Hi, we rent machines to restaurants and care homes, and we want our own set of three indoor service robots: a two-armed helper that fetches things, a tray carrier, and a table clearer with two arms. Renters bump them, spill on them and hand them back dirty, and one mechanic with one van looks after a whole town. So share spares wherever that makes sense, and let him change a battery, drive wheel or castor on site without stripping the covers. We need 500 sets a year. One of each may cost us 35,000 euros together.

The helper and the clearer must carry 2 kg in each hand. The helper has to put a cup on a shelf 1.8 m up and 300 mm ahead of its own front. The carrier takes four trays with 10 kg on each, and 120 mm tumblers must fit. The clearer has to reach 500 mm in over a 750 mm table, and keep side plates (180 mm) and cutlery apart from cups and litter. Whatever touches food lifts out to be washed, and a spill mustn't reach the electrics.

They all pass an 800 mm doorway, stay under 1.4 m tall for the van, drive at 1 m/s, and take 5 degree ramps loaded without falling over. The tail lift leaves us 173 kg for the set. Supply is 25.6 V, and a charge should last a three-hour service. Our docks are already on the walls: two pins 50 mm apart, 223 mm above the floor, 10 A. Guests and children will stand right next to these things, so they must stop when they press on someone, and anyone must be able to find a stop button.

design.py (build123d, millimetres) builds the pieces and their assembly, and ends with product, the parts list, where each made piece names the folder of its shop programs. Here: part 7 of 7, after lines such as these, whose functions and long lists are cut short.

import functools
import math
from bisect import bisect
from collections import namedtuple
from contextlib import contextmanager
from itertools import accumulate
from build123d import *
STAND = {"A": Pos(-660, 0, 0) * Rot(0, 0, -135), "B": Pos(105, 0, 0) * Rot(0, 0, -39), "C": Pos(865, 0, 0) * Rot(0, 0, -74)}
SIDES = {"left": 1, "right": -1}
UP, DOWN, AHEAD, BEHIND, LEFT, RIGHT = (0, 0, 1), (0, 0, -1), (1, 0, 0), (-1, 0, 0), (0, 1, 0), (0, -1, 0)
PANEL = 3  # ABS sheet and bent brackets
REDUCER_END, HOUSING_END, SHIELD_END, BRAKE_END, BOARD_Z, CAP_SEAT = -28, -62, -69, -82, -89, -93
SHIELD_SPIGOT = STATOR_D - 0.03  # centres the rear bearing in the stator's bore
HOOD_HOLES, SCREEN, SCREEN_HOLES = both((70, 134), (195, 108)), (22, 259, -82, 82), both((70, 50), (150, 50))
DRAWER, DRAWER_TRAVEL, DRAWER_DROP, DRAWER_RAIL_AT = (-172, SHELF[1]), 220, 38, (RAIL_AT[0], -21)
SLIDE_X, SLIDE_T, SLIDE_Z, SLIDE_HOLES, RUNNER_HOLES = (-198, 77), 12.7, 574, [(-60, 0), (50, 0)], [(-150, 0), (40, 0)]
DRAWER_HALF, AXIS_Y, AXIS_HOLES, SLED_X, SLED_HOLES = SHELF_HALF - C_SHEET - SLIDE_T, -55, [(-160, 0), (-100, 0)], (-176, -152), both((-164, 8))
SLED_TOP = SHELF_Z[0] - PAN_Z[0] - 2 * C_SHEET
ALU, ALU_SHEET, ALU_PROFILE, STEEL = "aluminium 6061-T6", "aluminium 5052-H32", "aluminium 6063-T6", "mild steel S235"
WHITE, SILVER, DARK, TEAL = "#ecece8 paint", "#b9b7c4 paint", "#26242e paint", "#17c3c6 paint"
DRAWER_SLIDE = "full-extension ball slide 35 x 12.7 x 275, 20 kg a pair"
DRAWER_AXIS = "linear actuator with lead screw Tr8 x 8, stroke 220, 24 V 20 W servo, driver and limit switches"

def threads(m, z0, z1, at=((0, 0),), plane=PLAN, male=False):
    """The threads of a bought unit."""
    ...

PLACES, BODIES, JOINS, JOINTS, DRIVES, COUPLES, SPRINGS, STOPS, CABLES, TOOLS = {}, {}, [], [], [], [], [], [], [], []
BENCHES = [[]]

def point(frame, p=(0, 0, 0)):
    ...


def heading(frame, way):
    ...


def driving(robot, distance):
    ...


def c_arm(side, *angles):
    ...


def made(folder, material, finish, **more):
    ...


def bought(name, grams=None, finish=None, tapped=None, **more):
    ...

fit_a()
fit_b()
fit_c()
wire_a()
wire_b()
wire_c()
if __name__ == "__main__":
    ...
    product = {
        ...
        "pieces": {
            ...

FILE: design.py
            "Knuckle hood left": made("knuckle_hood_left", "ABS", WHITE),
            "Knuckle hood right": made("knuckle_hood_right", "ABS", WHITE),
            "Arm hanger": made("arm_hanger", ALU, WHITE),
            "Arm hanger right": made("arm_hanger_right", ALU, WHITE),
            "Hanger cap": made("hanger_cap", "ABS", WHITE),
            "Hanger cap right": made("hanger_cap_right", "ABS", WHITE),
            "Twist plate": made("twist_plate", ALU, WHITE),
            "Upper arm tube": made("upper_arm_tube", ALU_PROFILE, WHITE),
            "Upper arm shell": made("upper_arm_shell", "ABS", WHITE),
            "Forearm tube": made("forearm_tube", ALU_PROFILE, WHITE),
            "Forearm shell": made("forearm_shell", "ABS", WHITE),
            "Elbow ear": made("elbow_ear", ALU, WHITE),
            "Elbow saddle": made("elbow_saddle", "PA12", WHITE),
            "Elbow blade left": made("elbow_blade_left", ALU, WHITE),
            "Elbow blade right": made("elbow_blade_right", ALU, WHITE),
            "Forearm cuff left": made("forearm_cuff_left", "PA12", WHITE),
            "Forearm cuff right": made("forearm_cuff_right", "PA12", WHITE),
            "Wrist ear": made("wrist_ear", ALU, WHITE),
            "Wrist cap": made("wrist_cap", "ABS", WHITE),
            "B chassis": made("b_chassis", STEEL, "black paint"),
            "B deck": made("b_deck", ALU, "dark grey paint"),
            "B skirt": made("b_skirt", "ABS", WHITE),
            "B battery door": made("b_battery_door", "ABS", WHITE),
            "B safety edge": bought("self-adhesive safety contact edge 16x8, 520 long", 80, "#ecece8 plastic"),
            "B skirt block": made("b_skirt_block", "ABS", "white plastic"),
            "Camera pod": made("camera_pod", "ABS", WHITE),
            "Floor camera": bought("round depth camera 24 mm, USB 5 V 1 W", 20, "black plastic"),
            "Lidar drum": made("lidar_drum", "ABS", "#a9a8b0 plastic"),
            "B body": made("b_body", "ABS", WHITE),
            "B body block": made("b_body_block", "ABS", "white plastic"),
            "Pillar strip": made("pillar_strip", "ABS", "white plastic"),
            "Tub floor": made("tub_floor", "ABS", "#dcdce2 paint"),
            "Tub seal": bought("food-grade polyurethane sealant, bead 2x3 round the tub", 10, "#dcdce2 plastic", material="rubber"),
            "Pillar seal": bought("food-grade polyurethane sealant, bead 2x3 round the pillar", 3, "#dcdce2 plastic", material="rubber"),
            "Lid gasket": bought("self-adhesive closed-cell EPDM foam tape 6x3", 3, "black rubber", material="EPDM foam"),
            "Tub lid": made("tub_lid", ALU_SHEET, "#dcdce2 paint"),
            "Sealing washer M3": bought("bonded sealing washer M3, stainless with EPDM", 0.4, "steel"),
            "Front upright": made("front_upright", ALU_PROFILE, "aluminium"),
            "Rear pillar": made("rear_pillar", ALU_PROFILE, WHITE),
            "Pillar cap": made("pillar_cap", "ABS", WHITE),
            "Pillar foot": made("pillar_foot", "ABS", "#cfcfd0 paint"),
            "Pillar facing": made("pillar_facing", "ABS", "#66666a plastic"),
            "Low facing": made("low_facing", "ABS", "#66666a plastic"),
            "Pillar panel": made("pillar_panel", "ABS", WHITE),
            "Tray carrier": made("tray_carrier", "PC-ABS", "#b4b4b4 plastic"),
            "Tray": made("tray", "ABS", "#ecece8 plastic"),
            "Hood": made("hood", "ABS", WHITE),
            "Hood floor": made("hood_floor", ALU_SHEET, WHITE),
            "Hood bracket": made("hood_bracket", STEEL, WHITE),
            "Screen": bought("touch display 10.1 inch with speaker, 12 V 7 W", 620, "black plastic", threads(4, PANEL, PANEL + 10, SCREEN_HOLES)),
            "Hood cowl": made("hood_cowl", "ABS", WHITE),
            "Camera dome": made("camera_dome", "ABS", "#a9a8b0 paint"),
            "C chassis": made("c_chassis", STEEL, "black paint"),
            "C deck": made("c_deck", STEEL, "black paint"),
            "Side upright": made("side_upright", ALU_PROFILE, "black paint"),
            "Rear upright": made("rear_upright", ALU_PROFILE, "black paint"),
            "C roof": made("c_roof", ALU, "black paint"),
            "C shell": made("c_shell", ALU_SHEET, SILVER, inside=DARK),
            "C door": made("c_door", ALU_SHEET, SILVER),
            "Rivet nut": bought("blind rivet nut M4, flush head", 1.2, "zinc steel", threads(4, -4, -10), set=True),
            "Panel frame": made("panel_frame", "ABS", "#9d9bab paint"),
            "Flank left": made("flank_left", "ABS", SILVER),
            "Flank right": made("flank_right", "ABS", SILVER),
            "Front panel": made("front_panel", ALU_SHEET, "#dcdbe2 paint"),
            "Fender": made("fender", "ABS", SILVER),
            "Fender lamp": bought("amber LED marker lamp 12 V 0.5 W", 14, "yellow plastic"),
            "Bay post": made("bay_post", ALU, "aluminium"),
            "Sill": made("sill", "ABS", SILVER),
            "Sill seal": bought("food-grade polyurethane sealant, bead 3x6 round the sill", 35, "#b9b7c4 plastic", material="rubber"),
            "Cable gland": bought("multi-cable membrane grommet IP65 for a 34 mm hole, eleven ways", 14, "black rubber", material="rubber"),
            "Brow safety edge": bought("self-adhesive safety contact edge 6x10 for a 2 mm sheet edge, 600 long", 35, "#b9b7c4 plastic", material="rubber"),
            "Corner lamp": bought("amber LED light strip in silicone sleeve, 12 V 1 W", 16, "yellow plastic"),
            "Bin": made("bin", "ABS", "#23212c plastic"),
            "Sealing washer M6": bought("bonded sealing washer M6, stainless with EPDM", 1.1, "steel"),

            "Shelf": made("shelf", ALU_SHEET, "black paint"),
            "Shelf rail": made("shelf_rail", ALU_PROFILE, DARK),
            "Drawer pan": made("drawer_pan", ALU_SHEET, DARK),
            "Drawer": made("drawer", ALU_SHEET, DARK),
            "Drawer rail": made("drawer_rail", ALU_PROFILE, DARK),
            "Drawer slide": bought(DRAWER_SLIDE, 180, "zinc steel", threads(4, 0, 6.5, SLIDE_HOLES)),
            "Drawer runner": bought(DRAWER_SLIDE, 70, "zinc steel", threads(4, SLIDE_T, 6.6, RUNNER_HOLES)),
            "Drawer axis": bought(DRAWER_AXIS, 620, "black plastic", threads(4, 0, 8, AXIS_HOLES)),
            "Drawer sled": bought(DRAWER_AXIS, 50, "aluminium", threads(4, SLED_TOP, SLED_TOP - 8, SLED_HOLES)),
            "Dish tray": made("dish_tray", "ABS", "#d8d7de plastic"),
            "Tray mat": made("tray_mat", "rubber NBR", "black rubber"),
            "Arm deck": made("arm_deck", ALU, "black paint"),
            "Deck tie": made("deck_tie", ALU, "black paint"),
            "Lower link": made("lower_link", ALU, DARK),
            "Elbow bracket": made("elbow_bracket", ALU, DARK),
            "Link spar": made("link_spar", ALU_PROFILE, "aluminium"),
            "Link duct": made("link_duct", "ABS", DARK),
            "Elbow hub": made("elbow_hub", ALU, DARK),
            "Forearm plate": made("forearm_plate", ALU, "#8b8999 paint"),
            "Forearm spar": made("forearm_spar", ALU_PROFILE, "aluminium"),
            "Forearm cover": made("forearm_cover", "ABS", SILVER),
            "Cover boss": made("cover_boss", "ABS", "white plastic"),
            "Cap boss": made("cap_boss", "ABS", "white plastic"),
            "C cap": made("c_cap", "ABS", SILVER),
            "Bay back": made("bay_back", "ABS", "black plastic"),
            "Low back": made("low_back", "ABS", "black plastic"),
            "Bay side": made("bay_side", "ABS", "black plastic"),
            "Apron": made("apron", "ABS", "#d0cfd8 paint"),
            "Camera holder": made("camera_holder", "PA12", "black plastic"),
            "Screw M3x6": bought("ISO4762 M3x6"),
            "Screw M3x8": bought("ISO4762 M3x8"),
            "Screw M3x10": bought("ISO4762 M3x10"),
            "Screw M3x12": bought("ISO4762 M3x12"),
            "Screw M3x16": bought("ISO4762 M3x16"),
            "Screw M3x20": bought("ISO4762 M3x20"),
            "Screw M3x30": bought("ISO4762 M3x30"),
            "Screw M4x8": bought("ISO4762 M4x8"),
            "Screw M4x10": bought("ISO4762 M4x10"),
            "Screw M4x12": bought("ISO4762 M4x12"),
            "Screw M4x16": bought("ISO4762 M4x16"),
            "Screw M4x20": bought("ISO4762 M4x20"),
            "Screw M5x10": bought("ISO4762 M5x10"),
            "Screw M5x12": bought("ISO4762 M5x12"),
            "Screw M5x16": bought("ISO4762 M5x16"),
            "Screw M5x20": bought("ISO4762 M5x20"),
            "Screw M5x80": bought("ISO4762 M5x80"),
            "Screw M6x10": bought("ISO4762 M6x10"),
            "Screw M6x12": bought("ISO4762 M6x12"),
            "Screw M6x16": bought("ISO4762 M6x16"),
            "Screw M6x20": bought("ISO4762 M6x20"),
            "Screw M6x25": bought("ISO4762 M6x25"),
            "Screw M6x35": bought("ISO4762 M6x35"),
            "Button screw M5x12": bought("ISO7380 M5x12"),
            "Button screw M6x16": bought("ISO7380 M6x16"),
            "Set screw M3x4": bought("ISO4026 M3x4"),
            "Dowel 4x16": bought("ISO2338 4x16"),
            "Dowel 5x16": bought("ISO2338 5x16"),
            "Tapping screw 2.9x9.5": bought("TAPPING 2.9x9.5"),
            "Tapping screw 2.9x13": bought("TAPPING 2.9x13"),
            "Tapping screw 4.2x13": bought("TAPPING 4.2x13"),
            "Tapping screw 4.2x19": bought("TAPPING 4.2x19"),
            "Tapping screw 4.2x38": bought("TAPPING 4.2x38"),
        },
        "bodies": BODIES,
        "joins": JOINS,
        "joints": JOINTS + [{"name": f"{robot} travel", "type": "slide", "on": "A base", "moves": f"{robot} base", "at": point(STAND[robot]),
                             "axis": heading(STAND[robot], AHEAD), "range": [0, 300], "loose": True} for robot in "BC"],
        "stops": STOPS,
        "couples": COUPLES,
        "springs": SPRINGS,
        "drives": DRIVES,
        "tools": TOOLS,  # with both loaded arms right out all castors stay down on a level floor, and the base creeps at 0.3 m/s; it takes ramps of 5 degrees with the arms drawn in
        # The power button switches the battery's protection board on and off.
        # Rails of each robot, from its 25.6 V 25 Ah battery (BMS and fuse 80 A) by two 16 mm2 cores to M5 terminals (85 A) on the power board:
        #   drive rail 25.6 V, through two 100 A contactors in series; with every axis at its rated power A takes 58 A (84 A peak), B 12 A and C 34 A
        #     wheels 12 A, 30 A peak: fuse 30 A, XT60, 4 mm2
        #     lift 8 A, 18 A peak, or C's drawer, 1 A: fuse 15 A, XT30, 1.5 mm2
        #     each arm's large joints, 10.5 A (17 A peak) in A and 7 A in C: fuse 15 A, XT30, 1.5 mm2
        #     each arm's twists, wrist and grip, 7.5 A in A and 4 A in C: fuse 10 A, XT30, 0.75 mm2
        #     neck 2 A: fuse 3 A, head socket, by the left junction box to the pan actuator and on to the tilt actuator
        #     brake chopper: from 30.5 V it burns up to 460 W of braking power, also when contactors or BMS are open; XT30, 1.5 mm2
        #   computer 25.6 V, 20 W and 15 W for USB at 5 V: fuse 3 A
        #   auxiliary 25.6 V, fuse 3 A: safety relay, contactor coils, precharge, and 12 V 2 A for screen or tablet (7 W) and four lamp sockets (3 W)
        #   charging 29.2 V 10 A from the dock, through an ideal diode (0.2 W) and a 15 A fuse; 5 V and 3.3 V on each joint board
        # The computer's lead brings two CAN buses to the power board, which hands them on by a socket beside each drive's supply:
        #   base bus to wheel driver, lift motor or drawer, and neck; arm bus to the two arms. The last drive at each end holds the terminator
        # Hub motors with their encoders and brakes: wheel driver (2 x 15 A peak), by a 5 mm cable into each axle; it ramps at 0.5 m/s2
        # Lift motor with its encoder, brake and two limit switches: its own driver; the drawer's actuator likewise
        # Large joints (3.3 A, 5.5 A peak): motor, brake and two encoders on the joint's own board; the bought actuators and grip servos have their own drivers.
        #   Both supplies and CAN run from drive to drive through the hollow axes; A's climb the mast and hang in loops in the column
        # Lidar, sonars, cameras, microphones, speakers and the screens' data: the computer, which has the only fan, by 2 to 4 mm leads; the aerials by RG178
        # Stop buttons, safety edges and release button: each by a lead of its own to the safety relay, which also reads the encoders of wheels and lift.
        #   A stop button has the computer ramp the drives down; the relay's delayed contacts then drop both contactors, and the brakes close.
        #     They close again only if both mirror contacts show them open, and after the relay has precharged the rail through 4.7 ohm
        #   A pressed edge stops all axes with the power on. The lift then rises 50 mm, or the base backs off at 0.1 m/s; any move toward the edge drops the contactors
        #   While the release button is held, the relay opens the wheels' brakes from the auxiliary rail, so that the robot can be pushed; with no stop button down
        #     the lift rises at 10 mm/s and the arms yield to the hand. Every axis has a brake, and the grippers' worms keep their hold
        "cables": CABLES,
        "order": BENCHES[0],
        "carries": [{"on": [f"Tray-{k + 1}"], "newtons": 100} for k in range(4)],
        # Each shoulder mount and knuckle is screwed down first; its two dowel holes are then reamed through it and its plate or hub as one
        "tolerances": {"together": [[plate, f"Shoulder mount {side}"] for plate in ("Yoke plate", "Arm deck") for side in SIDES]
                       + [["Shoulder hub", f"Shoulder knuckle {side}"] for side in SIDES],
                       "End shield": {"features": [{"at": [SHIELD_SPIGOT / 2, 0, HOUSING_END + 1], "size": "h7"}]}},
        "show": [
            {"move": {"A lift": 120, "A head pan": 30, "A head tilt": 12, "A left shoulder pitch": 45, "A left shoulder roll": 35, "A left upper twist": -25,
                      "A left elbow": -35, "A left forearm twist": 60, "A left grip": 24, "A right shoulder pitch": 50, "A right shoulder roll": 30, "A right elbow": -40,
                      "A right grip": 24, **driving("B", 150), **driving("C", 150), **c_arm("left", 30, 54, -24, 0, 10), **c_arm("right", 30, 54, -24, 0, 22)}, "seconds": 2.5},
            {"move": {"A lift": 180, "A head pan": -25, "A left wrist pitch": 35, "A left wrist roll": 80, "A right wrist pitch": -30, "A right upper twist": 15,
                      "A right forearm twist": -30, **driving("B", 300), "C left wrist roll": 90}, "seconds": 1.2},
            {"move": {"A left grip": -6, "A right grip": -6, "C left grip": -8, "C right grip": 4}, "seconds": 0.6},
            {"move": {"A lift": 60, "A head pan": 0, "A head tilt": 0, "A left shoulder pitch": 20, "A left shoulder roll": 90, "A left upper twist": 0, "A left elbow": -40,
                      "A right shoulder pitch": 95, "A right elbow": -25, "A right wrist roll": 40, **driving("C", 0), "C drawer": DRAWER_TRAVEL,
                      **c_arm("left", -11, -21, -140, -90), **c_arm("right", 4, 14, -10)}, "seconds": 2.5},
            {"move": {"A right grip": 24, "C left grip": 2}, "seconds": 0.6},
            {"move": {"A lift": 20, "A left shoulder roll": 15, "A left elbow": 0, "C drawer": 0, **c_arm("left", 0, 0, -60, 0, 0)}, "seconds": 2},
            {"move": {"A right shoulder pitch": 30, "A right elbow": 0, **c_arm("right", -32, -62, -88)}, "seconds": 2},
            {"move": c_arm("right", -8, -65, -34), "seconds": 1.2},
            {"move": {"C right grip": 18, **c_arm("left", -40, -71, 31)}, "seconds": 1.8},
        ],
        "spec": {"grams": 173000, "volts": 25.6},
    }
